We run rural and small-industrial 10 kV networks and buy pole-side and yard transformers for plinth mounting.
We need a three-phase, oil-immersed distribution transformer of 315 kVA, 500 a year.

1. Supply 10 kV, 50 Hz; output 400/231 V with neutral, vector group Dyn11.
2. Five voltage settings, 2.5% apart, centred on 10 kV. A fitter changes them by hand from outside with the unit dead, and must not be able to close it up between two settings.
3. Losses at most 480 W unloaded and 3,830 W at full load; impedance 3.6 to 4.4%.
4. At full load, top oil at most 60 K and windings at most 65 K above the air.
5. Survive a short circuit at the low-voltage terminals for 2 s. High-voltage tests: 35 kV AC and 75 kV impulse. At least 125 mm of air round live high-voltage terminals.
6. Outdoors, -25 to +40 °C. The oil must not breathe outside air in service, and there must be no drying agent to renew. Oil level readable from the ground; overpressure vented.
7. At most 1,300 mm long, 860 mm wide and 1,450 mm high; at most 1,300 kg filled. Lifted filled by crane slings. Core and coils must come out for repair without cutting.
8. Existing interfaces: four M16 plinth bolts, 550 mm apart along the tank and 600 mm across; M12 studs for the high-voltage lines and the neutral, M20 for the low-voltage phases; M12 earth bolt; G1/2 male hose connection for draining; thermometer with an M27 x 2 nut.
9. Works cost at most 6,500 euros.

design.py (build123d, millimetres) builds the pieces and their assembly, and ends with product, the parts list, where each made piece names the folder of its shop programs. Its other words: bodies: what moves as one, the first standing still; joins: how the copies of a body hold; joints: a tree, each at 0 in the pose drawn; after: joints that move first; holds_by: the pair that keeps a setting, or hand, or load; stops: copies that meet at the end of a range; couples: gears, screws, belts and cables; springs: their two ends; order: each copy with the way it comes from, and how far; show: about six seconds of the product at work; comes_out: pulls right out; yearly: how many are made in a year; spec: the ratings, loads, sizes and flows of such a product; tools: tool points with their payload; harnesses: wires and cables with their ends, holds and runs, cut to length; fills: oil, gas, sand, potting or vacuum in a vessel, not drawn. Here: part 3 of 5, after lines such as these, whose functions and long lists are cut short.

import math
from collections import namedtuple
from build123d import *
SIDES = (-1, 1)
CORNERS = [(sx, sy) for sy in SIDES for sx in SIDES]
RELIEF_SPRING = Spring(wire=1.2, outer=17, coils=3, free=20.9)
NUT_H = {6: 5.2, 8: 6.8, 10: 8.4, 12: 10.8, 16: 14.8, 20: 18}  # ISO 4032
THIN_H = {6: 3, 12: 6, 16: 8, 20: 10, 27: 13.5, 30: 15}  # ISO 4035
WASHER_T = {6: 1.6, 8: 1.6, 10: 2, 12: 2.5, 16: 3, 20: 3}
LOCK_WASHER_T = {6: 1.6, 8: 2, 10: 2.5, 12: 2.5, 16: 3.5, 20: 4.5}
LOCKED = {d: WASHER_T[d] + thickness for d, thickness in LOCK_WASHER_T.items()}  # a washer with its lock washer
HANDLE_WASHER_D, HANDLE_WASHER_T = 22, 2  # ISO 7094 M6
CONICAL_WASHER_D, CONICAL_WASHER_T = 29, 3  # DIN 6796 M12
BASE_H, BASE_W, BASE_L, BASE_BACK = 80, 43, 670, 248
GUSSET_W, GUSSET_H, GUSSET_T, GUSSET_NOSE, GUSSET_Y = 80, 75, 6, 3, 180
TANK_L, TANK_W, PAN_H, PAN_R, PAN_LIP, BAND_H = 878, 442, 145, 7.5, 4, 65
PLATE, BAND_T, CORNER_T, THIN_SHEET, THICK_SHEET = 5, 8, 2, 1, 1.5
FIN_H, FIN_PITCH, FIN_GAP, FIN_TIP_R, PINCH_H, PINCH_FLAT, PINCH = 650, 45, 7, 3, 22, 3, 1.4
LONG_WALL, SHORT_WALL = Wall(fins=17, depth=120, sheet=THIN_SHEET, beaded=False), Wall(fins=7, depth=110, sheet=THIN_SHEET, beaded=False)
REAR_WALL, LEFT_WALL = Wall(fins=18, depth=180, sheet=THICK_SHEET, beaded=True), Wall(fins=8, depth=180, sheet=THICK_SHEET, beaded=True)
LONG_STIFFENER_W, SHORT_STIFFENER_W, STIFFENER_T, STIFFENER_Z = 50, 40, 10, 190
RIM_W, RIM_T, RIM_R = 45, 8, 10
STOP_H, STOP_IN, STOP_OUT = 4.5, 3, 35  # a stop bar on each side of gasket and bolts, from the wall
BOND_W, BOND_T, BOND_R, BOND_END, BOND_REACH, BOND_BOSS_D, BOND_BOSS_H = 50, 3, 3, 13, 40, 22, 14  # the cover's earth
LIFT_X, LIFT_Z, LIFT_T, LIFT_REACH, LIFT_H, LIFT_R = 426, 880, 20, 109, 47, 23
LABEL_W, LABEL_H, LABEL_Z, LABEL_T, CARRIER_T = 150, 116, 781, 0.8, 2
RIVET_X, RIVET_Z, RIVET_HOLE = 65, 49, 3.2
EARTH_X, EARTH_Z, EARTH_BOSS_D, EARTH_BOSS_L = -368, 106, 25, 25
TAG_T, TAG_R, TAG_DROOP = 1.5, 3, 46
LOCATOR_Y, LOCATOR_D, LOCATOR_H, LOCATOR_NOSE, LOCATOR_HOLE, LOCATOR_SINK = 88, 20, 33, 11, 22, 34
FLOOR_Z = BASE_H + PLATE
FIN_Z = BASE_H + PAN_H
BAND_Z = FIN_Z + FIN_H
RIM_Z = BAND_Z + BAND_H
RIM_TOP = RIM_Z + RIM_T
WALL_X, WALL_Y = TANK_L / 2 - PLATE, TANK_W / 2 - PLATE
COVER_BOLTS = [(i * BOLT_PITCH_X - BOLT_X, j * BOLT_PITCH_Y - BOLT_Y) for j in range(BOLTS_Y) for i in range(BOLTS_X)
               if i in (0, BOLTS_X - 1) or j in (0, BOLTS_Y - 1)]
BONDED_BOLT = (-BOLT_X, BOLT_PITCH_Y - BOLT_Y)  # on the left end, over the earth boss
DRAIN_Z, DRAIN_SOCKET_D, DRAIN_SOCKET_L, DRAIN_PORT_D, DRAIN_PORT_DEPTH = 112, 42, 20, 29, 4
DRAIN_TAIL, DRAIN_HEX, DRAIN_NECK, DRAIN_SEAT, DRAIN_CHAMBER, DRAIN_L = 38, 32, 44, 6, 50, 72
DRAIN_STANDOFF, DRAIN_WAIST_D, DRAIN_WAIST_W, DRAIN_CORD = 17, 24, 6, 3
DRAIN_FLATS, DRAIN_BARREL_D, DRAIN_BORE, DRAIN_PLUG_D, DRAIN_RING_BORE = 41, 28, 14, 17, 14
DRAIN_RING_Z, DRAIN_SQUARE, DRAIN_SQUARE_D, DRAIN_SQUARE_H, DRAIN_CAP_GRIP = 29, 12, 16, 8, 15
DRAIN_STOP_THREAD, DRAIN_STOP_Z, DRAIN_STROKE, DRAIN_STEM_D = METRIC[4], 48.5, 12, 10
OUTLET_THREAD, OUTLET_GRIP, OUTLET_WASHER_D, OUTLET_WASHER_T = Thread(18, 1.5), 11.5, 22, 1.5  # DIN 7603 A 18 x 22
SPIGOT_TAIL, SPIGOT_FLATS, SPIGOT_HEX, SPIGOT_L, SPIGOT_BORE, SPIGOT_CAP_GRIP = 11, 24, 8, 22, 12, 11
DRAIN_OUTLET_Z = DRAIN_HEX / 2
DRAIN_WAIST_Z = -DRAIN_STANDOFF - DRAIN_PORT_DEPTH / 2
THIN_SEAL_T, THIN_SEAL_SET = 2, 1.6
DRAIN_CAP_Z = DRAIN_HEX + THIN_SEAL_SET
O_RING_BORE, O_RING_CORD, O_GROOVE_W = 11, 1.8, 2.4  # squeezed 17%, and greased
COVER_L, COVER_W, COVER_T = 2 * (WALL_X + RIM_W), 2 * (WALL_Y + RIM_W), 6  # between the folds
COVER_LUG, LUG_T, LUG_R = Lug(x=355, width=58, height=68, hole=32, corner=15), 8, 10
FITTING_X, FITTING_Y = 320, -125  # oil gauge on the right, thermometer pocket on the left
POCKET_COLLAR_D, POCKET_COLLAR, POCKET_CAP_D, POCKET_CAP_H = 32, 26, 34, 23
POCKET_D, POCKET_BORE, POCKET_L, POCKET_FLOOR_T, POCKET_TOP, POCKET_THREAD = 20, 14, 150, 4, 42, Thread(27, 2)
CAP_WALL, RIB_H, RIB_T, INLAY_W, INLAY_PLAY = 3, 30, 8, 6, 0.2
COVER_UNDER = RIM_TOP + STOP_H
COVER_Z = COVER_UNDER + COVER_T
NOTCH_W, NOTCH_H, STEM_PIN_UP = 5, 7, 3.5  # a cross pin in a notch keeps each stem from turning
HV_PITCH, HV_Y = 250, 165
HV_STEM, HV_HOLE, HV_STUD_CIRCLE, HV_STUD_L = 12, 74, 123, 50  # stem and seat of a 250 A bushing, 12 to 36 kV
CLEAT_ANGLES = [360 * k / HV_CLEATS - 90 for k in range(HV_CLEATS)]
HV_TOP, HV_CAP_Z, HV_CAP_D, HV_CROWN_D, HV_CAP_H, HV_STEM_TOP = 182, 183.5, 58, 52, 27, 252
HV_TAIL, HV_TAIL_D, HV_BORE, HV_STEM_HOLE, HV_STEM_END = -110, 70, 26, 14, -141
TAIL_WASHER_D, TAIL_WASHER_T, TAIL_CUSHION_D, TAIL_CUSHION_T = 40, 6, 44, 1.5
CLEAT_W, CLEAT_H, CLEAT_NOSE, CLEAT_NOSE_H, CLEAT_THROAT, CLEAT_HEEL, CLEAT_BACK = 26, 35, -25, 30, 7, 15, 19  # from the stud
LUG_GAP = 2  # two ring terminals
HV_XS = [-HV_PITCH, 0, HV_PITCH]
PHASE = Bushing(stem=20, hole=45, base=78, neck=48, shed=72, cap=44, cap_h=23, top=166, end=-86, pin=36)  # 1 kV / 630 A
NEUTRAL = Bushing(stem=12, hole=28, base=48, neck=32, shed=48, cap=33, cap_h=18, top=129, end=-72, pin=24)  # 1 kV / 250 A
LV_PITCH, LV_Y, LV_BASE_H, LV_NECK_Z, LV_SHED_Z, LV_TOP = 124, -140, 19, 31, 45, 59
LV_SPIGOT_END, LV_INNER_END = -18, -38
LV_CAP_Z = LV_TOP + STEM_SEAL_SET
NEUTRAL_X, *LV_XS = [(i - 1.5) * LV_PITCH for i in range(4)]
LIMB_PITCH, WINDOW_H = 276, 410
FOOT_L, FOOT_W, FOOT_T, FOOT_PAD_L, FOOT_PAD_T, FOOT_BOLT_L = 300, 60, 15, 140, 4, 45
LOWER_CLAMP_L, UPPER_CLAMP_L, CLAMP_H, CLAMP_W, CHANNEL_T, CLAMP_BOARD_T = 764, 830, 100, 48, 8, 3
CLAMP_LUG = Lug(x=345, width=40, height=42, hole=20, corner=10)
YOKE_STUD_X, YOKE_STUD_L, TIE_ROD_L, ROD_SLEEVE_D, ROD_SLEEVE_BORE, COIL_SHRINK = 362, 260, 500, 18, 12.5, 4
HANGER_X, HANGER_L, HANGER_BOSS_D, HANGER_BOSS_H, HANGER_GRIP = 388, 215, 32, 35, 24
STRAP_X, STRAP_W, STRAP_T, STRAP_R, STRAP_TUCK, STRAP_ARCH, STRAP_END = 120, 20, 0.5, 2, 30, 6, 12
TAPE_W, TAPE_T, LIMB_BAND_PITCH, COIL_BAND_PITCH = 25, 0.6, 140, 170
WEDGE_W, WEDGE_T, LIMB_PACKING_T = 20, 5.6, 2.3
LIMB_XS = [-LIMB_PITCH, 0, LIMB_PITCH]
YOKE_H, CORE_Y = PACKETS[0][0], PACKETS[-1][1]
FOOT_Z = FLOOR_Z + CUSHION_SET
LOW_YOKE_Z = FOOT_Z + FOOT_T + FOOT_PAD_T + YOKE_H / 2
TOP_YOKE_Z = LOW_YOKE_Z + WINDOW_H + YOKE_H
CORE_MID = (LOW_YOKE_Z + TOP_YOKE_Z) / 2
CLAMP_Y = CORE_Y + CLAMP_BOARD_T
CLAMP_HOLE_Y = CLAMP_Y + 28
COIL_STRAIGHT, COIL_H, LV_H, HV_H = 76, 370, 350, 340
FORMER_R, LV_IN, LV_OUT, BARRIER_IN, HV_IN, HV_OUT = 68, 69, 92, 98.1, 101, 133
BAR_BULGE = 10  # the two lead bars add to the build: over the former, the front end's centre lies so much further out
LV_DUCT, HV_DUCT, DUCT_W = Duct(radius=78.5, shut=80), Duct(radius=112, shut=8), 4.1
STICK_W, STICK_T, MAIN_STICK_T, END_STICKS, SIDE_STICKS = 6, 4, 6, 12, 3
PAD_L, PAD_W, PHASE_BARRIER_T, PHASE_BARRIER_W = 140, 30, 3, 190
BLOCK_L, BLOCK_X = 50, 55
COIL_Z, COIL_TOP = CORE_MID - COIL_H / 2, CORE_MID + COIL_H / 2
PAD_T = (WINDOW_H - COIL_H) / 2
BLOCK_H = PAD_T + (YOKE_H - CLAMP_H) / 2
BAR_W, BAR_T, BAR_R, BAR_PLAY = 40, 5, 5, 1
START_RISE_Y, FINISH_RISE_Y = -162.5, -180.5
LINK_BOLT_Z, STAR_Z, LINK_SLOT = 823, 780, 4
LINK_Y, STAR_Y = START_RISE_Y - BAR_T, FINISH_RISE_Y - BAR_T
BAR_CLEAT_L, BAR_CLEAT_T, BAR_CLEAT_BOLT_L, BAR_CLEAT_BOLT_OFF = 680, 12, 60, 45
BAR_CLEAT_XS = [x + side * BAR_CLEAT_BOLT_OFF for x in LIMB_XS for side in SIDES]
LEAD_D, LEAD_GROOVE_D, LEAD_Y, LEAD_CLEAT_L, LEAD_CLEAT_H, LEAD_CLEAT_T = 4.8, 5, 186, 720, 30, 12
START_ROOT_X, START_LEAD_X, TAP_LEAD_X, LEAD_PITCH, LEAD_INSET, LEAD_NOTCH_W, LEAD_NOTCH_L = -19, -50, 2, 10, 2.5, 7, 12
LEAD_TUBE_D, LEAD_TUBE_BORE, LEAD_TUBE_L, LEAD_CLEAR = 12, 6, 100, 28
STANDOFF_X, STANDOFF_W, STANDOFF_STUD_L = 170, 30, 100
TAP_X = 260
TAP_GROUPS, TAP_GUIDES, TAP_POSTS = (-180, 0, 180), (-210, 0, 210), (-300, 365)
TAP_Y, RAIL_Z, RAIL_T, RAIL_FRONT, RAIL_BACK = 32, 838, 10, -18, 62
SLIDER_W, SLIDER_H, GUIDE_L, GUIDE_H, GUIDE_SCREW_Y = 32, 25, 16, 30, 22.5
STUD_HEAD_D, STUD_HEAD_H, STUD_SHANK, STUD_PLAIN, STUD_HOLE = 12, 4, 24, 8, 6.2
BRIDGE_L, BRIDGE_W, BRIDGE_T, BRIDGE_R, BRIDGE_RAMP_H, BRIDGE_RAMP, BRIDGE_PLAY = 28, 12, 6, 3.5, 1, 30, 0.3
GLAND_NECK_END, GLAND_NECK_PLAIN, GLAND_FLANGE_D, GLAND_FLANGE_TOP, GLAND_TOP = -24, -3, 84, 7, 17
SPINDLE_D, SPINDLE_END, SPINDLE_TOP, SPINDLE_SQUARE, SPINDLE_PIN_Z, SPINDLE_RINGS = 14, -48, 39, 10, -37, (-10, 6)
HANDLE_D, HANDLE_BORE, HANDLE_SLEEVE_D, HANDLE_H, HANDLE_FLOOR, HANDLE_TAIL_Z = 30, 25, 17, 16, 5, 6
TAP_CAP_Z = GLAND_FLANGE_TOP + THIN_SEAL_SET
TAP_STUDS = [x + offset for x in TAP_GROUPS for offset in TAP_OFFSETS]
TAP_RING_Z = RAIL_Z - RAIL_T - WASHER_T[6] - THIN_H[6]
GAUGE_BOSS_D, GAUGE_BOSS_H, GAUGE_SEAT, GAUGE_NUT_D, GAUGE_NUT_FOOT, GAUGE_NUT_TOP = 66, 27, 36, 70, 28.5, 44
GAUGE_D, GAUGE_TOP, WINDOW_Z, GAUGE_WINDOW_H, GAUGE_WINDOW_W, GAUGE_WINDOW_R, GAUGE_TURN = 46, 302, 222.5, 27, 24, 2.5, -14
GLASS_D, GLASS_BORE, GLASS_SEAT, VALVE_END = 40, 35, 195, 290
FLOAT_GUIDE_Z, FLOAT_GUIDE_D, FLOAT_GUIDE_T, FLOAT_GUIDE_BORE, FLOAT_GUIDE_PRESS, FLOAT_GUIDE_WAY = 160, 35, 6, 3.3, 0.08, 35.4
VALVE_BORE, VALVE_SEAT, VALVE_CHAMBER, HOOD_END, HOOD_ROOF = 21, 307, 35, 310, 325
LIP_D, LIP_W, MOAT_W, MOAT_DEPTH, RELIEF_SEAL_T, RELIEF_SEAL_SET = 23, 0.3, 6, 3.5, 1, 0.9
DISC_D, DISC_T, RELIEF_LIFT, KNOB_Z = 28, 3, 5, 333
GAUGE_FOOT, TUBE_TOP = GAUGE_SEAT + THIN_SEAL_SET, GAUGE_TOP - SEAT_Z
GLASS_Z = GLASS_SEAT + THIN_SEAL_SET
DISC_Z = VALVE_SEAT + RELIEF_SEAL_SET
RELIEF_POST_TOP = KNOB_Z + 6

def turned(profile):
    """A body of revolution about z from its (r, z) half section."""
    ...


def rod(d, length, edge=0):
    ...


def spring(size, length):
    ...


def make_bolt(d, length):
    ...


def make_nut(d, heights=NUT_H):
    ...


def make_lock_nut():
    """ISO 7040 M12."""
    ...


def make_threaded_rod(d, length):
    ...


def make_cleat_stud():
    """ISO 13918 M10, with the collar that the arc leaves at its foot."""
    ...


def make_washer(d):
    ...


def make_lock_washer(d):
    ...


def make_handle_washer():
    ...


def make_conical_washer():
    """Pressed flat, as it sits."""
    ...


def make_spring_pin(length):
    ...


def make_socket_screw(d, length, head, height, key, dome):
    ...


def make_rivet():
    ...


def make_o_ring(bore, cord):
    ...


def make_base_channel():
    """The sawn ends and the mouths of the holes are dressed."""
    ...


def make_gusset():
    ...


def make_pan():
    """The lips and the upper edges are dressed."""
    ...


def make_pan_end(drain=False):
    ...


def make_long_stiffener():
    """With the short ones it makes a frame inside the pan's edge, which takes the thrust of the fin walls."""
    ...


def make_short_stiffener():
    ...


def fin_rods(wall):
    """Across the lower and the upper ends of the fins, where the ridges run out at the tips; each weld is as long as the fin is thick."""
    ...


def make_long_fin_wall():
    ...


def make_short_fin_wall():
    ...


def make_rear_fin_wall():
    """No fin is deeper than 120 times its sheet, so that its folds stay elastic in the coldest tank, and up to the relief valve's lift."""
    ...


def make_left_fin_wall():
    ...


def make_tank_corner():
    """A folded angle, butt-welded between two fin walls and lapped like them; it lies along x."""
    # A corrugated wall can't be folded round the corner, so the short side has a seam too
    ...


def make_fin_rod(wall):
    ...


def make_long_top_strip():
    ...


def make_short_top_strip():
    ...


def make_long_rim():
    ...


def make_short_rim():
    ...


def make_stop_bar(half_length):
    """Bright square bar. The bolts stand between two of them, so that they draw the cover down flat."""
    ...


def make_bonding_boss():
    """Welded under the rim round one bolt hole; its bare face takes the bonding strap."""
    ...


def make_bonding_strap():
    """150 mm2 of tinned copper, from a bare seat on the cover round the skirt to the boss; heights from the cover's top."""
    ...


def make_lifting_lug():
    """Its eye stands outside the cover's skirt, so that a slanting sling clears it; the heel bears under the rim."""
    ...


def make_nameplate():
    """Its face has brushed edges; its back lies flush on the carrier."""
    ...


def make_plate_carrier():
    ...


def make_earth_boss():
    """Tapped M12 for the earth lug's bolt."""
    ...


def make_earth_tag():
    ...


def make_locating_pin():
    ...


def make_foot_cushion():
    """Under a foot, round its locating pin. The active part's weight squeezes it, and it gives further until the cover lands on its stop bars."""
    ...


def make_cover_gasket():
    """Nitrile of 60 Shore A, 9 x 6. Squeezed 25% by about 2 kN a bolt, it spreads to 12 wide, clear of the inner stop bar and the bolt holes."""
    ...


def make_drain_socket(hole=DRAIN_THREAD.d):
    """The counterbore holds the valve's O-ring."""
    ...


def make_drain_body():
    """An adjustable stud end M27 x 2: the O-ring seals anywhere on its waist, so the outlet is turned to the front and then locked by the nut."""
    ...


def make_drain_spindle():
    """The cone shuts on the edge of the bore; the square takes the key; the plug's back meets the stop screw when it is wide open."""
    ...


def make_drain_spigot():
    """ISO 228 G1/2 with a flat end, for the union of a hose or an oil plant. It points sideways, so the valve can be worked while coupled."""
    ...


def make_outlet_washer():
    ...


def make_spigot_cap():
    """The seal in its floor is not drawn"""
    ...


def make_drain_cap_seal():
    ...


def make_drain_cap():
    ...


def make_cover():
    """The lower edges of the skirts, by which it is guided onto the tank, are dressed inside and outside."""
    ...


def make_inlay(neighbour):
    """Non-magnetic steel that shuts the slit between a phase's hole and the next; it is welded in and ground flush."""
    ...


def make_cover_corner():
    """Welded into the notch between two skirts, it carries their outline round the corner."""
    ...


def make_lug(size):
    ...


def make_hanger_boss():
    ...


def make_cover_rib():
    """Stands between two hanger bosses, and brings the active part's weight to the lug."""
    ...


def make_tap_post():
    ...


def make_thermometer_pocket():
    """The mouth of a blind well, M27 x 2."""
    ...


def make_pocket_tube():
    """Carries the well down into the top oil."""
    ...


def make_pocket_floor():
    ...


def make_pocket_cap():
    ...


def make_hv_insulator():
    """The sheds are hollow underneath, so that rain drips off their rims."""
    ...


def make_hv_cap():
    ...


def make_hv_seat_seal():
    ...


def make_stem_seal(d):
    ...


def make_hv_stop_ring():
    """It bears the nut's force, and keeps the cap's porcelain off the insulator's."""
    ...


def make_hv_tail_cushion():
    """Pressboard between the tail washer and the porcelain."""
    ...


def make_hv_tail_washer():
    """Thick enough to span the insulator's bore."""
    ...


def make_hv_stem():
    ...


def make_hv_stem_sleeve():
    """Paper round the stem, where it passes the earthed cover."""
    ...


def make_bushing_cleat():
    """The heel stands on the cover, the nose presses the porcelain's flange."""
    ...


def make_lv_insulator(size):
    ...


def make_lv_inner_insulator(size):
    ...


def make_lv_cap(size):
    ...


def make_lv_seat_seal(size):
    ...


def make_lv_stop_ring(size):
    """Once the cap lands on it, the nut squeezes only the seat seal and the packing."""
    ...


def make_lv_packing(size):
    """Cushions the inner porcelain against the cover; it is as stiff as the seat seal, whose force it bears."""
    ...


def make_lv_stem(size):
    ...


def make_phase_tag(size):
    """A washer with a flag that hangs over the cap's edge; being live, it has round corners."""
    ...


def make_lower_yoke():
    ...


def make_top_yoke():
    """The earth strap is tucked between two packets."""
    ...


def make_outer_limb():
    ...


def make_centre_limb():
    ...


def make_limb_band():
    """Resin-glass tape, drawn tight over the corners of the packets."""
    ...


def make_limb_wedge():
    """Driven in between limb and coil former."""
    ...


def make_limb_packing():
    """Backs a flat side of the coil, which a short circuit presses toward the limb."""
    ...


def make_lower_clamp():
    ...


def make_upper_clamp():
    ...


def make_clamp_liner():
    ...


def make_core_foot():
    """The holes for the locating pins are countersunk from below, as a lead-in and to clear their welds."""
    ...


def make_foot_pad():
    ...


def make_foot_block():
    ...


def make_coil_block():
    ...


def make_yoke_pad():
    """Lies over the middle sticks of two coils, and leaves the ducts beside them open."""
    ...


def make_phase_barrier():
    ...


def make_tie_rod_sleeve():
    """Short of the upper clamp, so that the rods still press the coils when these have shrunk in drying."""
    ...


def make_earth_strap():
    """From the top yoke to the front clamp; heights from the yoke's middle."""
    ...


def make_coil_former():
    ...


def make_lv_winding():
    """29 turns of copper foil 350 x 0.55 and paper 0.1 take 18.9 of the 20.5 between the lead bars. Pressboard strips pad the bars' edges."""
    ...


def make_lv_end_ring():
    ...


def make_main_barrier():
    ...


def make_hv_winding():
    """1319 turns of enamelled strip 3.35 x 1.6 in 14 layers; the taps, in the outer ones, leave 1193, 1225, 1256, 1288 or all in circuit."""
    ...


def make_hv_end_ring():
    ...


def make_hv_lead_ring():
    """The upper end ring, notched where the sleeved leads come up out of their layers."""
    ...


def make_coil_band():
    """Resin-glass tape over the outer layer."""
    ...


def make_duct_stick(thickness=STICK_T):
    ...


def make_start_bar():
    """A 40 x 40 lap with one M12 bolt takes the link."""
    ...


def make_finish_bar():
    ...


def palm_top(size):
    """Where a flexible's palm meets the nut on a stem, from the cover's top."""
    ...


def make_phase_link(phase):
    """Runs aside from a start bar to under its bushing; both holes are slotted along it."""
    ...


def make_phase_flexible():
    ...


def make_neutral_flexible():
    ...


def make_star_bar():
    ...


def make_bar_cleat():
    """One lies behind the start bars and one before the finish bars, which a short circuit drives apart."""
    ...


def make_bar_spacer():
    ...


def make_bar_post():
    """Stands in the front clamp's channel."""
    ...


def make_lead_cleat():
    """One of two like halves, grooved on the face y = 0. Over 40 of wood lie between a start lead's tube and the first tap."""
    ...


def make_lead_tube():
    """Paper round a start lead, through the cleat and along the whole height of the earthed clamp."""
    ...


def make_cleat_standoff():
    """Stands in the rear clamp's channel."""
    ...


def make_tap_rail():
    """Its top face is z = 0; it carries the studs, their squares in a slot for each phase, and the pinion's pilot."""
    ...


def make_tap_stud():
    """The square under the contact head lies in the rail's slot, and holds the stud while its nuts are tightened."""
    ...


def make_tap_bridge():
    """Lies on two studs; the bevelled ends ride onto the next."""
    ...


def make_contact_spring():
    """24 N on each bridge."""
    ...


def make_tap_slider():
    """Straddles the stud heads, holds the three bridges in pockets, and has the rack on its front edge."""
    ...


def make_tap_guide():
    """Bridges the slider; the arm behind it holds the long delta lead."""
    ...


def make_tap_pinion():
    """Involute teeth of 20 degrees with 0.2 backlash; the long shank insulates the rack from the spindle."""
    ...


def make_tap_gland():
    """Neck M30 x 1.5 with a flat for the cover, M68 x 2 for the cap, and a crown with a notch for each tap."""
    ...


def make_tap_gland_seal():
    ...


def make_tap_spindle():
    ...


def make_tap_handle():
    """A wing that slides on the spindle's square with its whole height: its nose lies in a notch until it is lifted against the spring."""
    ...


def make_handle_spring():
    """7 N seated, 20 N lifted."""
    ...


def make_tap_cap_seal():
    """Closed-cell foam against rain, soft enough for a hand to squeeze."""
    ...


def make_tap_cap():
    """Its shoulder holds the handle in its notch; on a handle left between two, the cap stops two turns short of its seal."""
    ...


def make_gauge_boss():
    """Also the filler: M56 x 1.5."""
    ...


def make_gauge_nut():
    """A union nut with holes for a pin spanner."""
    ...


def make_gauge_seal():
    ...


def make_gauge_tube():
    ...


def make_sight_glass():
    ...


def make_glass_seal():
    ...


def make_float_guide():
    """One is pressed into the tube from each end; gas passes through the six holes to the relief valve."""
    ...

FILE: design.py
def make_relief_disc():
    """The post's shoulder meets the hood at full lift."""
    r, back, shoulder = DISC_D / 2, DISC_Z + DISC_T, HOOD_ROOF - RELIEF_LIFT
    return turned([(0, DISC_Z), (r, DISC_Z), (r, back), (6, back), (6, shoulder), (3, shoulder), (3, RELIEF_POST_TOP - 0.7),
                   (2.3, RELIEF_POST_TOP), (0, RELIEF_POST_TOP)])


def make_relief_seal():
    """Soft nitrile, 40 Shore A."""
    return rod(DISC_D, RELIEF_SEAL_T)


def make_relief_spring():
    """10.4 N on the seat's lip; each spring is picked on test to lift at 25 to 27 kPa, before the fins yield."""
    return spring(RELIEF_SPRING, HOOD_ROOF - DISC_Z - DISC_T)


# ======== Places

def up(z):
    return Pos(0, 0, z)


def down(z):
    """For a part that hangs under the height z."""
    return Pos(0, 0, z) * Rot(180, 0, 0)


FACING_FRONT, FACING_BACK, ALONG_X = Rot(90, 0, 0), Rot(-90, 0, 0), Rot(0, 90, 0)
IN_YZ = Location(Plane.YZ)
FRONT_AND_BACK = [Rot(0, 0, 180), Rot(0, 0, 0)]
LONG_SIDES = [turn * Pos(0, WALL_Y) for turn in FRONT_AND_BACK]
SHORT_SIDES = [Rot(0, 0, -90 * side) * Pos(0, WALL_X) for side in SIDES]
FRONT_SIDE, REAR_SIDE, LEFT_SIDE, RIGHT_SIDE = LONG_SIDES + SHORT_SIDES
TANK_CORNERS = [turn * flip * Pos(WALL_X, WALL_Y) * Rot(0, 0, 180) * ALONG_X
                for turn in FRONT_AND_BACK for flip in (up(FIN_Z + FIN_H / 2), down(FIN_Z + FIN_H / 2))]
STOP_BARS = [Pos(0, y, RIM_TOP) for y in (STOP_IN, STOP_OUT)]
BOND = Pos(*BONDED_BOLT) * Rot(0, 0, 90)
HEAD_SEATS = [Pos(*bolt) * up(COVER_Z + BOND_T * (bolt == BONDED_BOLT)) for bolt in COVER_BOLTS]
NUT_SEATS = [Pos(*bolt) * down(RIM_Z - (BOND_BOSS_H + BOND_T) * (bolt == BONDED_BOLT)) for bolt in COVER_BOLTS]
LOCATORS = [Pos(sx * LIMB_PITCH, sy * LOCATOR_Y, FLOOR_Z) for sx, sy in CORNERS]
LABEL = Pos(0, -WALL_Y - LONG_WALL.depth, LABEL_Z) * FACING_FRONT
EARTH = Pos(EARTH_X, -TANK_W / 2 - EARTH_BOSS_L, EARTH_Z) * FACING_FRONT
DRAIN_SOCKET = Pos(-TANK_L / 2, 0, DRAIN_Z) * Rot(0, -90, 0)
DRAIN = DRAIN_SOCKET * up(DRAIN_SOCKET_L + DRAIN_STANDOFF)
SPIGOT = DRAIN * Pos(0, -DRAIN_FLATS / 2 - OUTLET_WASHER_T, DRAIN_OUTLET_Z) * FACING_FRONT
GAUGE, POCKET, TAP = Pos(FITTING_X, FITTING_Y, COVER_Z), Pos(-FITTING_X, FITTING_Y, COVER_Z), Pos(TAP_X, 0, COVER_Z)
HV_PLACES = [Pos(x, HV_Y, COVER_Z) for x in HV_XS]
COVER_CORNERS = [Pos(sx * COVER_L / 2, sy * COVER_W / 2, COVER_Z) * Rot(0, 0, math.degrees(math.atan2(sy, sx)) - 45) for sx, sy in CORNERS]
HV_STUDS = [place * Rot(0, 0, angle) * Pos(HV_STUD_CIRCLE / 2, 0) for place in HV_PLACES for angle in CLEAT_ANGLES]
LV_PLACES = [Pos(x, LV_Y, COVER_Z) for x in LV_XS]
N_PLACE = Pos(NEUTRAL_X, LV_Y, COVER_Z)
COILS = [Pos(x, 0, COIL_Z) for x in LIMB_XS]
YOKE_STUD_ENDS = [turn * Pos(side * YOKE_STUD_X, CLAMP_Y + CHANNEL_T, z) * FACING_BACK
                  for z in (LOW_YOKE_Z, TOP_YOKE_Z) for turn in FRONT_AND_BACK for side in SIDES]
TIE_RODS = [Pos(sx * LIMB_PITCH / 2, sy * CLAMP_HOLE_Y) for sx, sy in CORNERS]
TIE_ROD_ENDS = [place * end for end in (down(COIL_Z - BLOCK_H - CHANNEL_T), up(COIL_TOP + BLOCK_H + CHANNEL_T)) for place in TIE_RODS]
FOOT_BOLTS = [Pos(sx * LIMB_PITCH, sy * CLAMP_HOLE_Y, LOW_YOKE_Z - CLAMP_H / 2 + CHANNEL_T) for sx, sy in CORNERS]
CLAMP_TOP = TOP_YOKE_Z + CLAMP_H / 2
HANGERS = [Pos(sx * HANGER_X, sy * CLAMP_HOLE_Y) for sx, sy in CORNERS]
HANGER_SEATS = [place * seat for seat in (up(CLAMP_TOP), down(CLAMP_TOP - CHANNEL_T)) for place in HANGERS]
STRAP_BOLT = Pos(STRAP_X, -CLAMP_HOLE_Y, CLAMP_TOP)
STANDOFFS = [Pos(side * STANDOFF_X, 0, TOP_YOKE_Z) * FACING_BACK for side in SIDES]
BAR_CLEAT_BOLTS = [Pos(x, FINISH_RISE_Y - BAR_CLEAT_T, TOP_YOKE_Z) * FACING_FRONT for x in BAR_CLEAT_XS]
BAR_LAPS = [*[Pos(x, LINK_Y + BAR_T / 2, LINK_BOLT_Z) * FACING_FRONT for x in LIMB_XS + LV_XS],
            Pos(NEUTRAL_X, STAR_Y - BAR_T / 2, STAR_Z) * FACING_FRONT]
LINKS = [Pos((start + end) / 2, LINK_Y + BAR_T / 2, LINK_BOLT_Z) * FACING_FRONT for start, end in zip(LIMB_XS, LV_XS)]
HV_NUT_Z = HV_CAP_Z + HV_CAP_H + WASHER_T[12]
HV_TAGS = [place * up(HV_NUT_Z + THIN_H[12]) * Rot(0, 0, 180) for place in HV_PLACES]
LV_NUT_Z, N_NUT_Z = (LV_CAP_Z + size.cap_h + WASHER_T[size.stem] for size in (PHASE, NEUTRAL))
LV_TAGS = [place * up(LV_NUT_Z + THIN_H[20]) for place in LV_PLACES]
HV_LUG_Z = HV_TAIL - TAIL_CUSHION_T - TAIL_WASHER_T - THIN_H[12]
TAP_LEAD_SEATS = [Pos(x, TAP_Y) * down(TAP_RING_Z - LUG_GAP / 2) for x in TAP_STUDS]


def sticks(thickness, radius, shut=0):
    """All round a coil, standing on that radius, so close that what is wound over them stays off it."""
    straight, middle, step = COIL_STRAIGHT + BAR_BULGE, radius + thickness / 2, 180 / END_STICKS
    end = [Pos(0, straight / 2) * Rot(0, 0, (k + 0.5) * step - 90) for k in range(END_STICKS)]
    side = [Pos(0, straight * ((k + 0.5) / SIDE_STICKS - 0.5)) * Rot(0, 0, 90) for k in range(SIDE_STICKS)]
    places = [Pos(0, -BAR_BULGE / 2) * turn * place * Pos(0, middle) for turn in FRONT_AND_BACK for place in end + side]
    return [place for place in places if place.position.Y > 0 or abs(place.position.X) > shut / 2]


LV_STICKS, MAIN_STICKS, HV_STICKS = sticks(STICK_T, *LV_DUCT), sticks(MAIN_STICK_T, LV_OUT), sticks(STICK_T, *HV_DUCT)


def terminal_nuts(d, z):
    """A seal nut, over the phase tag its lock nut, and over two washers the nut that clamps the line's lug."""
    return [up(z), up(z + TAG_T + THIN_H[d]) * Rot(0, 0, 30), up(z + TAG_T + 2 * THIN_H[d] + 2 * WASHER_T[d])]


def terminal_washers(d, z):
    return [up(z + TAG_T + 2 * THIN_H[d] + k * WASHER_T[d]) for k in range(2)]

def under_link(size, depth=0):
    """On a low-voltage stem, so far under the link's washer."""
    return down(palm_top(size) - BAR_T - WASHER_T[size.stem] - depth)


def cross_pin(z, length):
    return Pos(-length / 2, 0, z) * ALONG_X


if __name__ == "__main__":
    washer = {d: make_washer(d) for d in WASHER_T}
    nut = {d: make_nut(d) for d in NUT_H}
    thin_nut = {d: make_nut(d, THIN_H) for d in THIN_H}
    lock_washer = {d: make_lock_washer(d) for d in LOCK_WASHER_T}
    long_pin, short_pin = make_spring_pin(PHASE.pin), make_spring_pin(NEUTRAL.pin)
    o_ring = make_o_ring(O_RING_BORE, O_RING_CORD)
    phase_tag, small_tag = make_phase_tag(PHASE), make_phase_tag(NEUTRAL)

    def at(places, piece):
        return [place * piece for place in places]

    def each(places, *offsets):
        return [place * offset for place in places for offset in offsets]

    def layers(places, offsets):
        return [place * offset for offset in offsets for place in places]

    assembly = Compound(children=[
        *at(each(FRONT_AND_BACK, Pos(BASE_BACK, 0, BASE_H / 2)), make_base_channel()),  # Base channel
        *at([Pos(sx * BASE_BACK, sy * GUSSET_Y, BASE_H) * Rot(0, 0, 90 + 90 * sx) * FACING_FRONT for sx, sy in CORNERS], make_gusset()),  # Gusset
        up(BASE_H) * make_pan(),  # Pan-1
        Pos(WALL_X + PLATE / 2, 0, BASE_H) * IN_YZ * make_pan_end(),  # Pan end-1
        Pos(-WALL_X - PLATE / 2, 0, BASE_H) * IN_YZ * make_pan_end(drain=True),  # Pan drain end-1
        *at(each(LONG_SIDES, Pos(0, -LONG_STIFFENER_W / 2, STIFFENER_Z)), make_long_stiffener()),  # Long stiffener
        *at(each(SHORT_SIDES, Pos(0, -SHORT_STIFFENER_W / 2, STIFFENER_Z)), make_short_stiffener()),  # Short stiffener
        FRONT_SIDE * up(FIN_Z) * make_long_fin_wall(),  # Long fin wall-1
        RIGHT_SIDE * up(FIN_Z) * make_short_fin_wall(),  # Short fin wall-1
        REAR_SIDE * up(FIN_Z) * make_rear_fin_wall(),  # Rear fin wall-1
        LEFT_SIDE * up(FIN_Z) * make_left_fin_wall(),  # Left fin wall-1
        *at(TANK_CORNERS, make_tank_corner()),  # Tank corner
        *at(each([FRONT_SIDE * up(FIN_Z)], *fin_rods(LONG_WALL)), make_fin_rod(LONG_WALL)),  # Long fin rod
        *at(each([RIGHT_SIDE * up(FIN_Z)], *fin_rods(SHORT_WALL)), make_fin_rod(SHORT_WALL)),  # Short fin rod
        *at(each([REAR_SIDE * up(FIN_Z)], *fin_rods(REAR_WALL)), make_fin_rod(REAR_WALL)),  # Rear fin rod
        *at(each([LEFT_SIDE * up(FIN_Z)], *fin_rods(LEFT_WALL)), make_fin_rod(LEFT_WALL)),  # Left fin rod
        *at(each(LONG_SIDES, up(BAND_Z + BAND_H / 2) * FACING_BACK), make_long_top_strip()),  # Long top strip
        *at(each(SHORT_SIDES, up(BAND_Z + BAND_H / 2) * FACING_BACK), make_short_top_strip()),  # Short top strip
        *at(each(LONG_SIDES, Pos(0, RIM_W / 2, RIM_Z)), make_long_rim()),  # Long rim
        *at(each(SHORT_SIDES, Pos(0, RIM_W / 2, RIM_Z)), make_short_rim()),  # Short rim
        *at(each(LONG_SIDES, *STOP_BARS), make_stop_bar(WALL_X)),  # Long stop bar
        *at(each(SHORT_SIDES, *STOP_BARS), make_stop_bar(WALL_Y)),  # Short stop bar
        *at(each(LONG_SIDES, *[Pos(side * LIFT_X, BAND_T, LIFT_Z) * IN_YZ for side in SIDES]), make_lifting_lug()),  # Lifting lug
        *at(LOCATORS, make_locating_pin()),  # Locating pin
        LABEL * make_plate_carrier(),  # Plate carrier-1
        LABEL * up(CARRIER_T) * make_nameplate(),  # Nameplate-1
        *at([LABEL * Pos(sx * RIVET_X, sz * RIVET_Z, CARRIER_T + LABEL_T) for sx, sz in CORNERS], make_rivet()),  # Nameplate rivet
        EARTH * up(-EARTH_BOSS_L) * make_earth_boss(),  # Earth boss-1
        EARTH * make_earth_tag(),  # Earth tag-1
        *at([EARTH * up(TAG_T + k * WASHER_T[12]) for k in range(2)], washer[12]),  # Earth washer
        EARTH * up(TAG_T + 2 * WASHER_T[12]) * lock_washer[12],  # Earth lock washer-1
        EARTH * up(TAG_T + WASHER_T[12] + LOCKED[12]) * make_bolt(12, 25),  # Earth bolt-1

        DRAIN_SOCKET * make_drain_socket(),  # Drain socket-1
        DRAIN * up(DRAIN_WAIST_Z) * make_o_ring(DRAIN_WAIST_D, DRAIN_CORD),  # Drain seal-1
        DRAIN * up(-DRAIN_STANDOFF) * thin_nut[27],  # Drain lock nut-1
        DRAIN * make_drain_body(),  # Drain body-1
        DRAIN * make_drain_spindle(),  # Drain spindle-1
        DRAIN * up(DRAIN_RING_Z) * make_o_ring(DRAIN_RING_BORE, O_RING_CORD),  # Drain O-ring-1
        DRAIN * Pos(DRAIN_BARREL_D / 2, 0, DRAIN_STOP_Z) * ALONG_X * make_socket_screw(4, 8, head=7.6, height=2.2, key=2.5, dome=1.9),  # Drain stop screw-1
        DRAIN * up(DRAIN_HEX) * make_drain_cap_seal(),  # Drain cap seal-1
        DRAIN * up(DRAIN_CAP_Z) * make_drain_cap(),  # Drain cap-1
        SPIGOT * down(0) * make_outlet_washer(),  # Outlet washer-1
        SPIGOT * make_drain_spigot(),  # Drain spigot-1
        SPIGOT * up(SPIGOT_L - SPIGOT_CAP_GRIP) * make_spigot_cap(),  # Spigot cap-1

        up(RIM_TOP) * make_cover_gasket(),  # Cover gasket-1
        up(COVER_Z) * make_cover(),  # Cover-1
        *at(COVER_CORNERS, make_cover_corner()),  # Cover corner
        *at([Pos(x + LV_PITCH / 2, LV_Y, COVER_UNDER) for x in LV_XS[:-1]], make_inlay(PHASE)),  # Phase inlay
        Pos(NEUTRAL_X + LV_PITCH / 2 - (PHASE.hole - NEUTRAL.hole) / 4, LV_Y, COVER_UNDER) * make_inlay(NEUTRAL),  # Neutral inlay-1
        *at([Pos(*bolt, COVER_Z + WASHER_T[10]) for bolt in COVER_BOLTS if bolt != BONDED_BOLT], make_bolt(10, 40)),  # Cover bolt
        *at(HEAD_SEATS + NUT_SEATS, washer[10]),  # Cover washer
        *at(each(NUT_SEATS, up(WASHER_T[10])), lock_washer[10]),  # Cover lock washer
        *at(each(NUT_SEATS, up(LOCKED[10])), nut[10]),  # Cover nut
        BOND * down(RIM_Z) * make_bonding_boss(),  # Bonding boss-1
        BOND * up(COVER_Z) * make_bonding_strap(),  # Bonding strap-1
        BOND * up(COVER_Z + BOND_T + WASHER_T[10]) * make_bolt(10, 60),  # Bonding bolt-1
        *at([Pos(side * COVER_LUG.x, 0, COVER_Z) * FACING_FRONT for side in SIDES], make_lug(COVER_LUG)),  # Cover lug
        POCKET * make_thermometer_pocket(),  # Thermometer pocket-1
        POCKET * down(-COVER_T) * make_pocket_tube(),  # Pocket tube-1
        POCKET * down(-COVER_T - POCKET_L) * make_pocket_floor(),  # Pocket floor-1
        POCKET * up(POCKET_COLLAR) * make_pocket_cap(),  # Pocket cap-1
        *at(each(HANGERS, down(COVER_UNDER)), make_hanger_boss()),  # Hanger boss
        *at([Pos(side * HANGER_X, 0, COVER_UNDER - RIB_H) for side in SIDES], make_cover_rib()),  # Cover rib
        *at(each(HANGERS, up(COVER_UNDER - HANGER_BOSS_H + HANGER_GRIP)), make_threaded_rod(16, HANGER_L)),  # Hanger rod
        *at(each(HANGERS, down(COVER_UNDER - HANGER_BOSS_H)), thin_nut[16]),  # Hanger lock nut
        *at(HANGER_SEATS, washer[16]),  # Hanger washer
        *at(each(HANGER_SEATS, up(WASHER_T[16])), lock_washer[16]),  # Hanger lock washer
        *at(each(HANGER_SEATS, up(LOCKED[16])), nut[16]),  # Hanger nut

        *at(HV_STUDS, make_cleat_stud()),  # Cleat stud
        *at(HV_PLACES, make_hv_seat_seal()),  # HV seat seal
        *at(HV_PLACES, make_hv_insulator()),  # HV insulator
        *at(HV_STUDS, make_bushing_cleat()),  # Bushing cleat
        *at(each(HV_STUDS, up(CLEAT_H)), washer[10]),  # Cleat washer
        *at(each(HV_STUDS, up(CLEAT_H + WASHER_T[10])), lock_washer[10]),  # Cleat lock washer
        *at(each(HV_STUDS, up(CLEAT_H + LOCKED[10])), nut[10]),  # Cleat nut
        *at(HV_PLACES, make_hv_stem()),  # HV stem
        *at(each(HV_PLACES, cross_pin(HV_TAIL + STEM_PIN_UP, PHASE.pin)), long_pin),  # HV stem pin
        *at(each(HV_PLACES, up(HV_TAIL + NOTCH_H)), make_hv_stem_sleeve()),  # HV stem sleeve
        *at(each(HV_PLACES, up(HV_TOP)), make_stem_seal(HV_STEM)),  # HV stem seal
        *at(each(HV_PLACES, up(HV_TOP)), make_hv_stop_ring()),  # HV stop ring
        *at(each(HV_PLACES, up(HV_CAP_Z)), make_hv_cap()),  # HV cap
        *at(each(HV_PLACES, down(HV_TAIL)), make_hv_tail_cushion()),  # HV tail cushion
        *at(each(HV_PLACES, down(HV_TAIL - TAIL_CUSHION_T)), make_hv_tail_washer()),  # HV tail washer
        *at(layers(HV_PLACES, [up(HV_LUG_Z), *terminal_nuts(12, HV_NUT_Z)]), thin_nut[12]),  # HV thin nut
        HV_TAGS[0] * small_tag,  # HV yellow tag-1
        HV_TAGS[1] * small_tag,  # HV green tag-1
        HV_TAGS[2] * small_tag,  # HV red tag-1
        *at(layers(HV_PLACES, [down(HV_NUT_Z), *terminal_washers(12, HV_NUT_Z)]), washer[12]),  # HV washer
        *at(each(HV_PLACES, down(HV_LUG_Z - LUG_GAP)), lock_washer[12]),  # HV lead washer
        *at(each(HV_PLACES, down(HV_LUG_Z - LUG_GAP - LOCK_WASHER_T[12])), nut[12]),  # HV lead nut

        *at(LV_PLACES, make_lv_seat_seal(PHASE)),  # LV seat seal
        *at(LV_PLACES, make_lv_insulator(PHASE)),  # LV insulator
        *at(each(LV_PLACES, down(-COVER_T)), make_lv_packing(PHASE)),  # LV packing
        *at(LV_PLACES, make_lv_inner_insulator(PHASE)),  # LV inner insulator
        *at(LV_PLACES, make_lv_stem(PHASE)),  # LV stem
        *at(each(LV_PLACES, cross_pin(LV_INNER_END + STEM_PIN_UP, PHASE.pin)), long_pin),  # LV stem pin
        *at(each(LV_PLACES, up(LV_TOP)), make_stem_seal(PHASE.stem)),  # LV stem seal
        *at(each(LV_PLACES, up(LV_TOP)), make_lv_stop_ring(PHASE)),  # LV stop ring
        *at(each(LV_PLACES, up(LV_CAP_Z)), make_lv_cap(PHASE)),  # LV cap
        LV_TAGS[0] * phase_tag,  # Yellow tag-1
        LV_TAGS[1] * phase_tag,  # Green tag-1
        LV_TAGS[2] * phase_tag,  # Red tag-1
        *at(layers(LV_PLACES, [up(palm_top(PHASE)), *terminal_nuts(20, LV_NUT_Z)]), thin_nut[20]),  # LV thin nut
        *at(layers(LV_PLACES, [down(LV_INNER_END), *terminal_washers(20, LV_NUT_Z), down(palm_top(PHASE) - BAR_T), down(LV_NUT_Z)]),
            washer[20]),  # LV washer
        *at(each(LV_PLACES, under_link(PHASE)), lock_washer[20]),  # LV lock washer
        *at(each(LV_PLACES, under_link(PHASE, LOCK_WASHER_T[20])), nut[20]),  # LV link nut

        N_PLACE * make_lv_seat_seal(NEUTRAL),  # Neutral seat seal-1
        N_PLACE * make_lv_insulator(NEUTRAL),  # Neutral insulator-1
        N_PLACE * down(-COVER_T) * make_lv_packing(NEUTRAL),  # Neutral packing-1
        N_PLACE * make_lv_inner_insulator(NEUTRAL),  # Neutral inner insulator-1
        N_PLACE * make_lv_stem(NEUTRAL),  # Neutral stem-1
        N_PLACE * cross_pin(LV_INNER_END + STEM_PIN_UP, NEUTRAL.pin) * short_pin,  # Neutral stem pin-1
        N_PLACE * up(LV_TOP) * make_stem_seal(NEUTRAL.stem),  # Neutral stem seal-1
        N_PLACE * up(LV_TOP) * make_lv_stop_ring(NEUTRAL),  # Neutral stop ring-1
        N_PLACE * up(LV_CAP_Z) * make_lv_cap(NEUTRAL),  # Neutral cap-1
        N_PLACE * up(N_NUT_Z + THIN_H[12]) * small_tag,  # Neutral tag-1
        *at(layers([N_PLACE], [up(palm_top(NEUTRAL)), *terminal_nuts(12, N_NUT_Z)]), thin_nut[12]),  # Neutral thin nut
        *at(layers([N_PLACE], [down(LV_INNER_END), *terminal_washers(12, N_NUT_Z), down(palm_top(NEUTRAL) - BAR_T), down(N_NUT_Z)]),
            washer[12]),  # Neutral washer
        N_PLACE * under_link(NEUTRAL) * lock_washer[12],  # Neutral lock washer-1
        N_PLACE * under_link(NEUTRAL, LOCK_WASHER_T[12]) * nut[12],  # Neutral link nut-1

        up(LOW_YOKE_Z) * make_lower_yoke(),  # Lower yoke-1
        *at(each(FRONT_AND_BACK, Pos(LIMB_PITCH, 0, CORE_MID)), make_outer_limb()),  # Outer limb
        up(CORE_MID) * make_centre_limb(),  # Centre limb-1
        up(TOP_YOKE_Z) * make_top_yoke(),  # Top yoke-1
        *at([Pos(x, 0, CORE_MID + k * LIMB_BAND_PITCH) for x in LIMB_XS for k in (-1, 0, 1)], make_limb_band()),  # Limb band
        *at(each(COILS, *[Pos(0, side * (CORE_Y + TAPE_T + WEDGE_T / 2)) for side in SIDES]), make_limb_wedge()),  # Limb wedge
        *at(each(COILS, *[Pos(side * ((YOKE_H + LIMB_PACKING_T) / 2 + TAPE_T), 0) for side in SIDES]), make_limb_packing()),  # Limb packing
        *at(layers(FRONT_AND_BACK, [Pos(0, CORE_Y, z) * FACING_BACK for z in (LOW_YOKE_Z, TOP_YOKE_Z)]), make_clamp_liner()),  # Clamp liner
        *at(each(FRONT_AND_BACK, Pos(0, CLAMP_Y, LOW_YOKE_Z)), make_lower_clamp()),  # Lower clamp
        *at(each(FRONT_AND_BACK, Pos(0, CLAMP_Y, TOP_YOKE_Z)), make_upper_clamp()),  # Upper clamp
        *at([Pos(sx * CLAMP_LUG.x, sy * (CLAMP_Y + LUG_T), CLAMP_TOP) * FACING_FRONT for sx, sy in CORNERS], make_lug(CLAMP_LUG)),  # Clamp lug
        *at([Pos(side * YOKE_STUD_X, YOKE_STUD_L / 2, z) * FACING_BACK for z in (LOW_YOKE_Z, TOP_YOKE_Z) for side in SIDES],
            make_threaded_rod(12, YOKE_STUD_L)),  # Yoke stud
        *at(YOKE_STUD_ENDS, washer[12]),  # Yoke washer
        *at(each(YOKE_STUD_ENDS, up(WASHER_T[12])), make_lock_nut()),  # Yoke nut
        *at(each(TIE_RODS, up(CORE_MID + TIE_ROD_L / 2)), make_threaded_rod(12, TIE_ROD_L)),  # Tie rod
        *at(each(TIE_RODS, up(COIL_Z - BLOCK_H)), make_tie_rod_sleeve()),  # Tie rod sleeve
        *at(TIE_ROD_ENDS, washer[12]),  # Tie rod washer
        *at(each(TIE_ROD_ENDS, up(WASHER_T[12])), make_lock_nut()),  # Tie rod nut
        *at([Pos(side * LIMB_PITCH, 0, FOOT_Z) for side in SIDES], make_core_foot()),  # Core foot
        *at(LOCATORS, make_foot_cushion()),  # Foot cushion
        *at([Pos(side * LIMB_PITCH, 0, FOOT_Z + FOOT_T) for side in SIDES], make_foot_pad()),  # Foot pad
        *at(each(FRONT_AND_BACK, *[Pos(side * LIMB_PITCH, CLAMP_Y + CLAMP_W / 2, FOOT_Z + FOOT_T) for side in SIDES]), make_foot_block()),  # Foot block
        *at(FOOT_BOLTS, washer[12]),  # Foot washer
        *at(each(FOOT_BOLTS, up(WASHER_T[12])), lock_washer[12]),  # Foot lock washer
        *at(each(FOOT_BOLTS, up(LOCKED[12])), make_bolt(12, FOOT_BOLT_L)),  # Foot bolt
        Pos(STRAP_X, 0, TOP_YOKE_Z) * make_earth_strap(),  # Earth strap-1
        STRAP_BOLT * up(STRAP_T) * washer[8],  # Strap washer-1
        STRAP_BOLT * up(STRAP_T + WASHER_T[8]) * make_bolt(8, 25),  # Strap bolt-1
        STRAP_BOLT * down(-CHANNEL_T) * lock_washer[8],  # Strap lock washer-1
        STRAP_BOLT * down(-CHANNEL_T - LOCK_WASHER_T[8]) * nut[8],  # Strap nut-1

        *at(COILS, make_coil_former()),  # Coil former
        *at(each(COILS, up((COIL_H - LV_H) / 2)), make_lv_winding()),  # LV winding
        *at(each(COILS, up(0), up((COIL_H + LV_H) / 2)), make_lv_end_ring()),  # LV end ring
        *at(COILS, make_main_barrier()),  # Main barrier
        *at(each(COILS, up((COIL_H - HV_H) / 2)), make_hv_winding()),  # HV winding
        *at(COILS, make_hv_end_ring()),  # HV end ring
        *at(each(COILS, up((COIL_H + HV_H) / 2)), make_hv_lead_ring()),  # HV lead ring
        *at(each(COILS, *[up((COIL_H - TAPE_W + side * COIL_BAND_PITCH) / 2) for side in SIDES]), make_coil_band()),  # Coil band
        *at(each(COILS, *LV_STICKS) + each(COILS, *HV_STICKS), make_duct_stick()),  # Duct stick
        *at(each(COILS, *MAIN_STICKS), make_duct_stick(MAIN_STICK_T)),  # Main gap stick
        *at([Pos(x + sx * BLOCK_X, sy * (CLAMP_Y + CLAMP_W / 2), z) for z in (COIL_Z - BLOCK_H, COIL_TOP) for x in LIMB_XS for sx, sy in CORNERS],
            make_coil_block()),  # Coil block
        *at([Pos(side * LIMB_PITCH / 2, -BAR_BULGE / 2, z) for z in (COIL_Z - PAD_T, COIL_TOP) for side in SIDES], make_yoke_pad()),  # Yoke pad
        *at([Pos((side * LIMB_PITCH - PHASE_BARRIER_T) / 2, 0, CORE_MID) * ALONG_X for side in SIDES], make_phase_barrier()),  # Phase barrier

        *at([Pos(x, 0) for x in LIMB_XS], make_start_bar()),  # Start bar
        *at([Pos(x, 0) for x in LIMB_XS], make_finish_bar()),  # Finish bar
        LINKS[0] * make_phase_link(0),  # Left link-1
        LINKS[1] * make_phase_link(1),  # Middle link-1
        LINKS[2] * make_phase_link(2),  # Right link-1
        *at([Pos(x, 0) for x in LV_XS], make_phase_flexible()),  # LV flexible
        Pos(NEUTRAL_X, 0) * make_neutral_flexible(),  # Neutral flexible-1
        Pos(0, STAR_Y + BAR_T / 2, STAR_Z) * FACING_FRONT * make_star_bar(),  # Star bar-1
        *at(each(BAR_LAPS, up(BAR_T)), washer[12]),  # Bar washer
        *at(each(BAR_LAPS, up(BAR_T + WASHER_T[12])), make_bolt(12, 30)),  # Bar bolt
        *at(each(BAR_LAPS, down(-BAR_T)), make_conical_washer()),  # Bar conical washer
        *at(each(BAR_LAPS, down(-BAR_T - CONICAL_WASHER_T)), nut[12]),  # Bar nut
        *at([Pos(x, START_RISE_Y + BAR_CLEAT_T, TOP_YOKE_Z) * FACING_BACK for x in BAR_CLEAT_XS], make_bar_post()),  # Bar post
        *at([Pos(0, y, TOP_YOKE_Z) * turn for y, turn in zip((FINISH_RISE_Y, START_RISE_Y), FRONT_AND_BACK)], make_bar_cleat()),  # Bar cleat
        Pos(0, FINISH_RISE_Y, TOP_YOKE_Z) * make_bar_spacer(),  # Bar spacer-1
        *at(BAR_CLEAT_BOLTS, washer[8]),  # Bar cleat washer
        *at(each(BAR_CLEAT_BOLTS, up(WASHER_T[8])), lock_washer[8]),  # Bar cleat lock washer
        *at(each(BAR_CLEAT_BOLTS, up(LOCKED[8])), make_bolt(8, BAR_CLEAT_BOLT_L)),  # Bar cleat bolt
        *at([Pos(0, LEAD_Y) * flip for flip in (down(TOP_YOKE_Z), up(TOP_YOKE_Z))], make_lead_cleat()),  # Lead cleat

        *at([Pos(x + START_LEAD_X, LEAD_Y, TOP_YOKE_Z - LEAD_TUBE_L / 2) for x in LIMB_XS], make_lead_tube()),  # Lead tube
        *at(each(STANDOFFS, up(CLAMP_Y + CHANNEL_T)), make_cleat_standoff()),  # Cleat standoff
        *at(each(STANDOFFS, up(LEAD_Y + LEAD_CLEAT_T)), washer[8]),  # Standoff washer
        *at(each(STANDOFFS, up(LEAD_Y + LEAD_CLEAT_T + WASHER_T[8])), lock_washer[8]),  # Standoff lock washer
        *at(each(STANDOFFS, up(LEAD_Y + LEAD_CLEAT_T + LOCKED[8])), nut[8]),  # Standoff nut
        *at(each(STANDOFFS, up(CLAMP_Y + CHANNEL_T)), rod(8, STANDOFF_STUD_L, 0.6)),  # Standoff stud

        *at([Pos(x, TAP_Y, RAIL_Z) for x in TAP_POSTS], make_tap_post()),  # Tap post
        up(RAIL_Z) * make_tap_rail(),  # Tap rail-1
        *at([Pos(x, TAP_Y) * down(RAIL_Z - RAIL_T) for x in TAP_POSTS], washer[8]),  # Rail washer
        *at([Pos(x, TAP_Y) * down(RAIL_Z - RAIL_T - WASHER_T[8]) for x in TAP_POSTS], lock_washer[8]),  # Rail lock washer
        *at([Pos(x, TAP_Y) * down(RAIL_Z - RAIL_T - LOCKED[8]) for x in TAP_POSTS], make_bolt(8, 25)),  # Rail bolt
        *at([Pos(x, TAP_Y, RAIL_Z) for x in TAP_STUDS], make_tap_stud()),  # Tap stud
        *at([Pos(x, TAP_Y) * down(RAIL_Z - RAIL_T) for x in TAP_STUDS], washer[6]),  # Tap stud washer
        *at([Pos(x, TAP_Y, TAP_RING_Z) for x in TAP_STUDS], thin_nut[6]),  # Tap stud nut
        *at(TAP_LEAD_SEATS, lock_washer[6]),  # Tap lead washer
        *at(each(TAP_LEAD_SEATS, up(LOCK_WASHER_T[6])), nut[6]),  # Tap lead nut
        Pos(0, TAP_Y, RAIL_Z) * make_tap_slider(),  # Tap slider-1
        *at([Pos(x, TAP_Y, RAIL_Z + STUD_HEAD_H) for x in TAP_GROUPS], make_tap_bridge()),  # Tap bridge
        *at([Pos(x, TAP_Y, RAIL_Z + STUD_HEAD_H + BRIDGE_T) for x in TAP_GROUPS], make_contact_spring()),  # Contact spring
        *at([Pos(x, TAP_Y, RAIL_Z) for x in TAP_GUIDES], make_tap_guide()),  # Tap guide
        *at([Pos(x, TAP_Y + side * GUIDE_SCREW_Y, RAIL_Z + GUIDE_H) for x in TAP_GUIDES for side in SIDES],
            make_socket_screw(5, 40, head=8.5, height=5, key=4, dome=0.5)),  # Guide screw
        Pos(TAP_X, 0, RAIL_Z) * make_tap_pinion(),  # Tap pinion-1
        TAP * cross_pin(SPINDLE_PIN_Z, NEUTRAL.pin) * short_pin,  # Pinion pin-1
        TAP * make_tap_gland_seal(),  # Tap gland seal-1
        TAP * make_tap_gland(),  # Tap gland-1
        TAP * down(-COVER_T) * thin_nut[30],  # Gland nut-1
        TAP * make_tap_spindle(),  # Tap spindle-1
        *at([TAP * up(z) for z in SPINDLE_RINGS], o_ring),  # Spindle O-ring
        TAP * up(GLAND_TOP) * make_tap_handle(),  # Tap handle-1
        TAP * up(GLAND_TOP + HANDLE_FLOOR) * make_handle_spring(),  # Handle spring-1
        TAP * up(SPINDLE_TOP) * make_handle_washer(),  # Handle washer-1
        TAP * up(SPINDLE_TOP + HANDLE_WASHER_T) * make_socket_screw(6, 12, head=10.5, height=3.3, key=4, dome=2.8),  # Handle screw-1
        TAP * up(GLAND_FLANGE_TOP) * make_tap_cap_seal(),  # Tap cap seal-1
        TAP * up(TAP_CAP_Z) * make_tap_cap(),  # Tap cap-1

        GAUGE * make_gauge_boss(),  # Gauge boss-1
        GAUGE * up(GAUGE_SEAT) * make_gauge_seal(),  # Gauge seal-1
        GAUGE * Rot(0, 0, GAUGE_TURN) * make_gauge_tube(),  # Gauge tube-1
        GAUGE * Rot(0, 0, -60) * make_gauge_nut(),  # Gauge nut-1
        *at([GAUGE * up(z) for z in (GLASS_SEAT, VALVE_END - THIN_SEAL_SET)], make_glass_seal()),  # Glass seal
        GAUGE * up(GLASS_Z) * make_sight_glass(),  # Sight glass-1
        *at(each([GAUGE], up(FLOAT_GUIDE_Z), down(GAUGE_FOOT + FLOAT_GUIDE_T)), make_float_guide()),  # Float guide
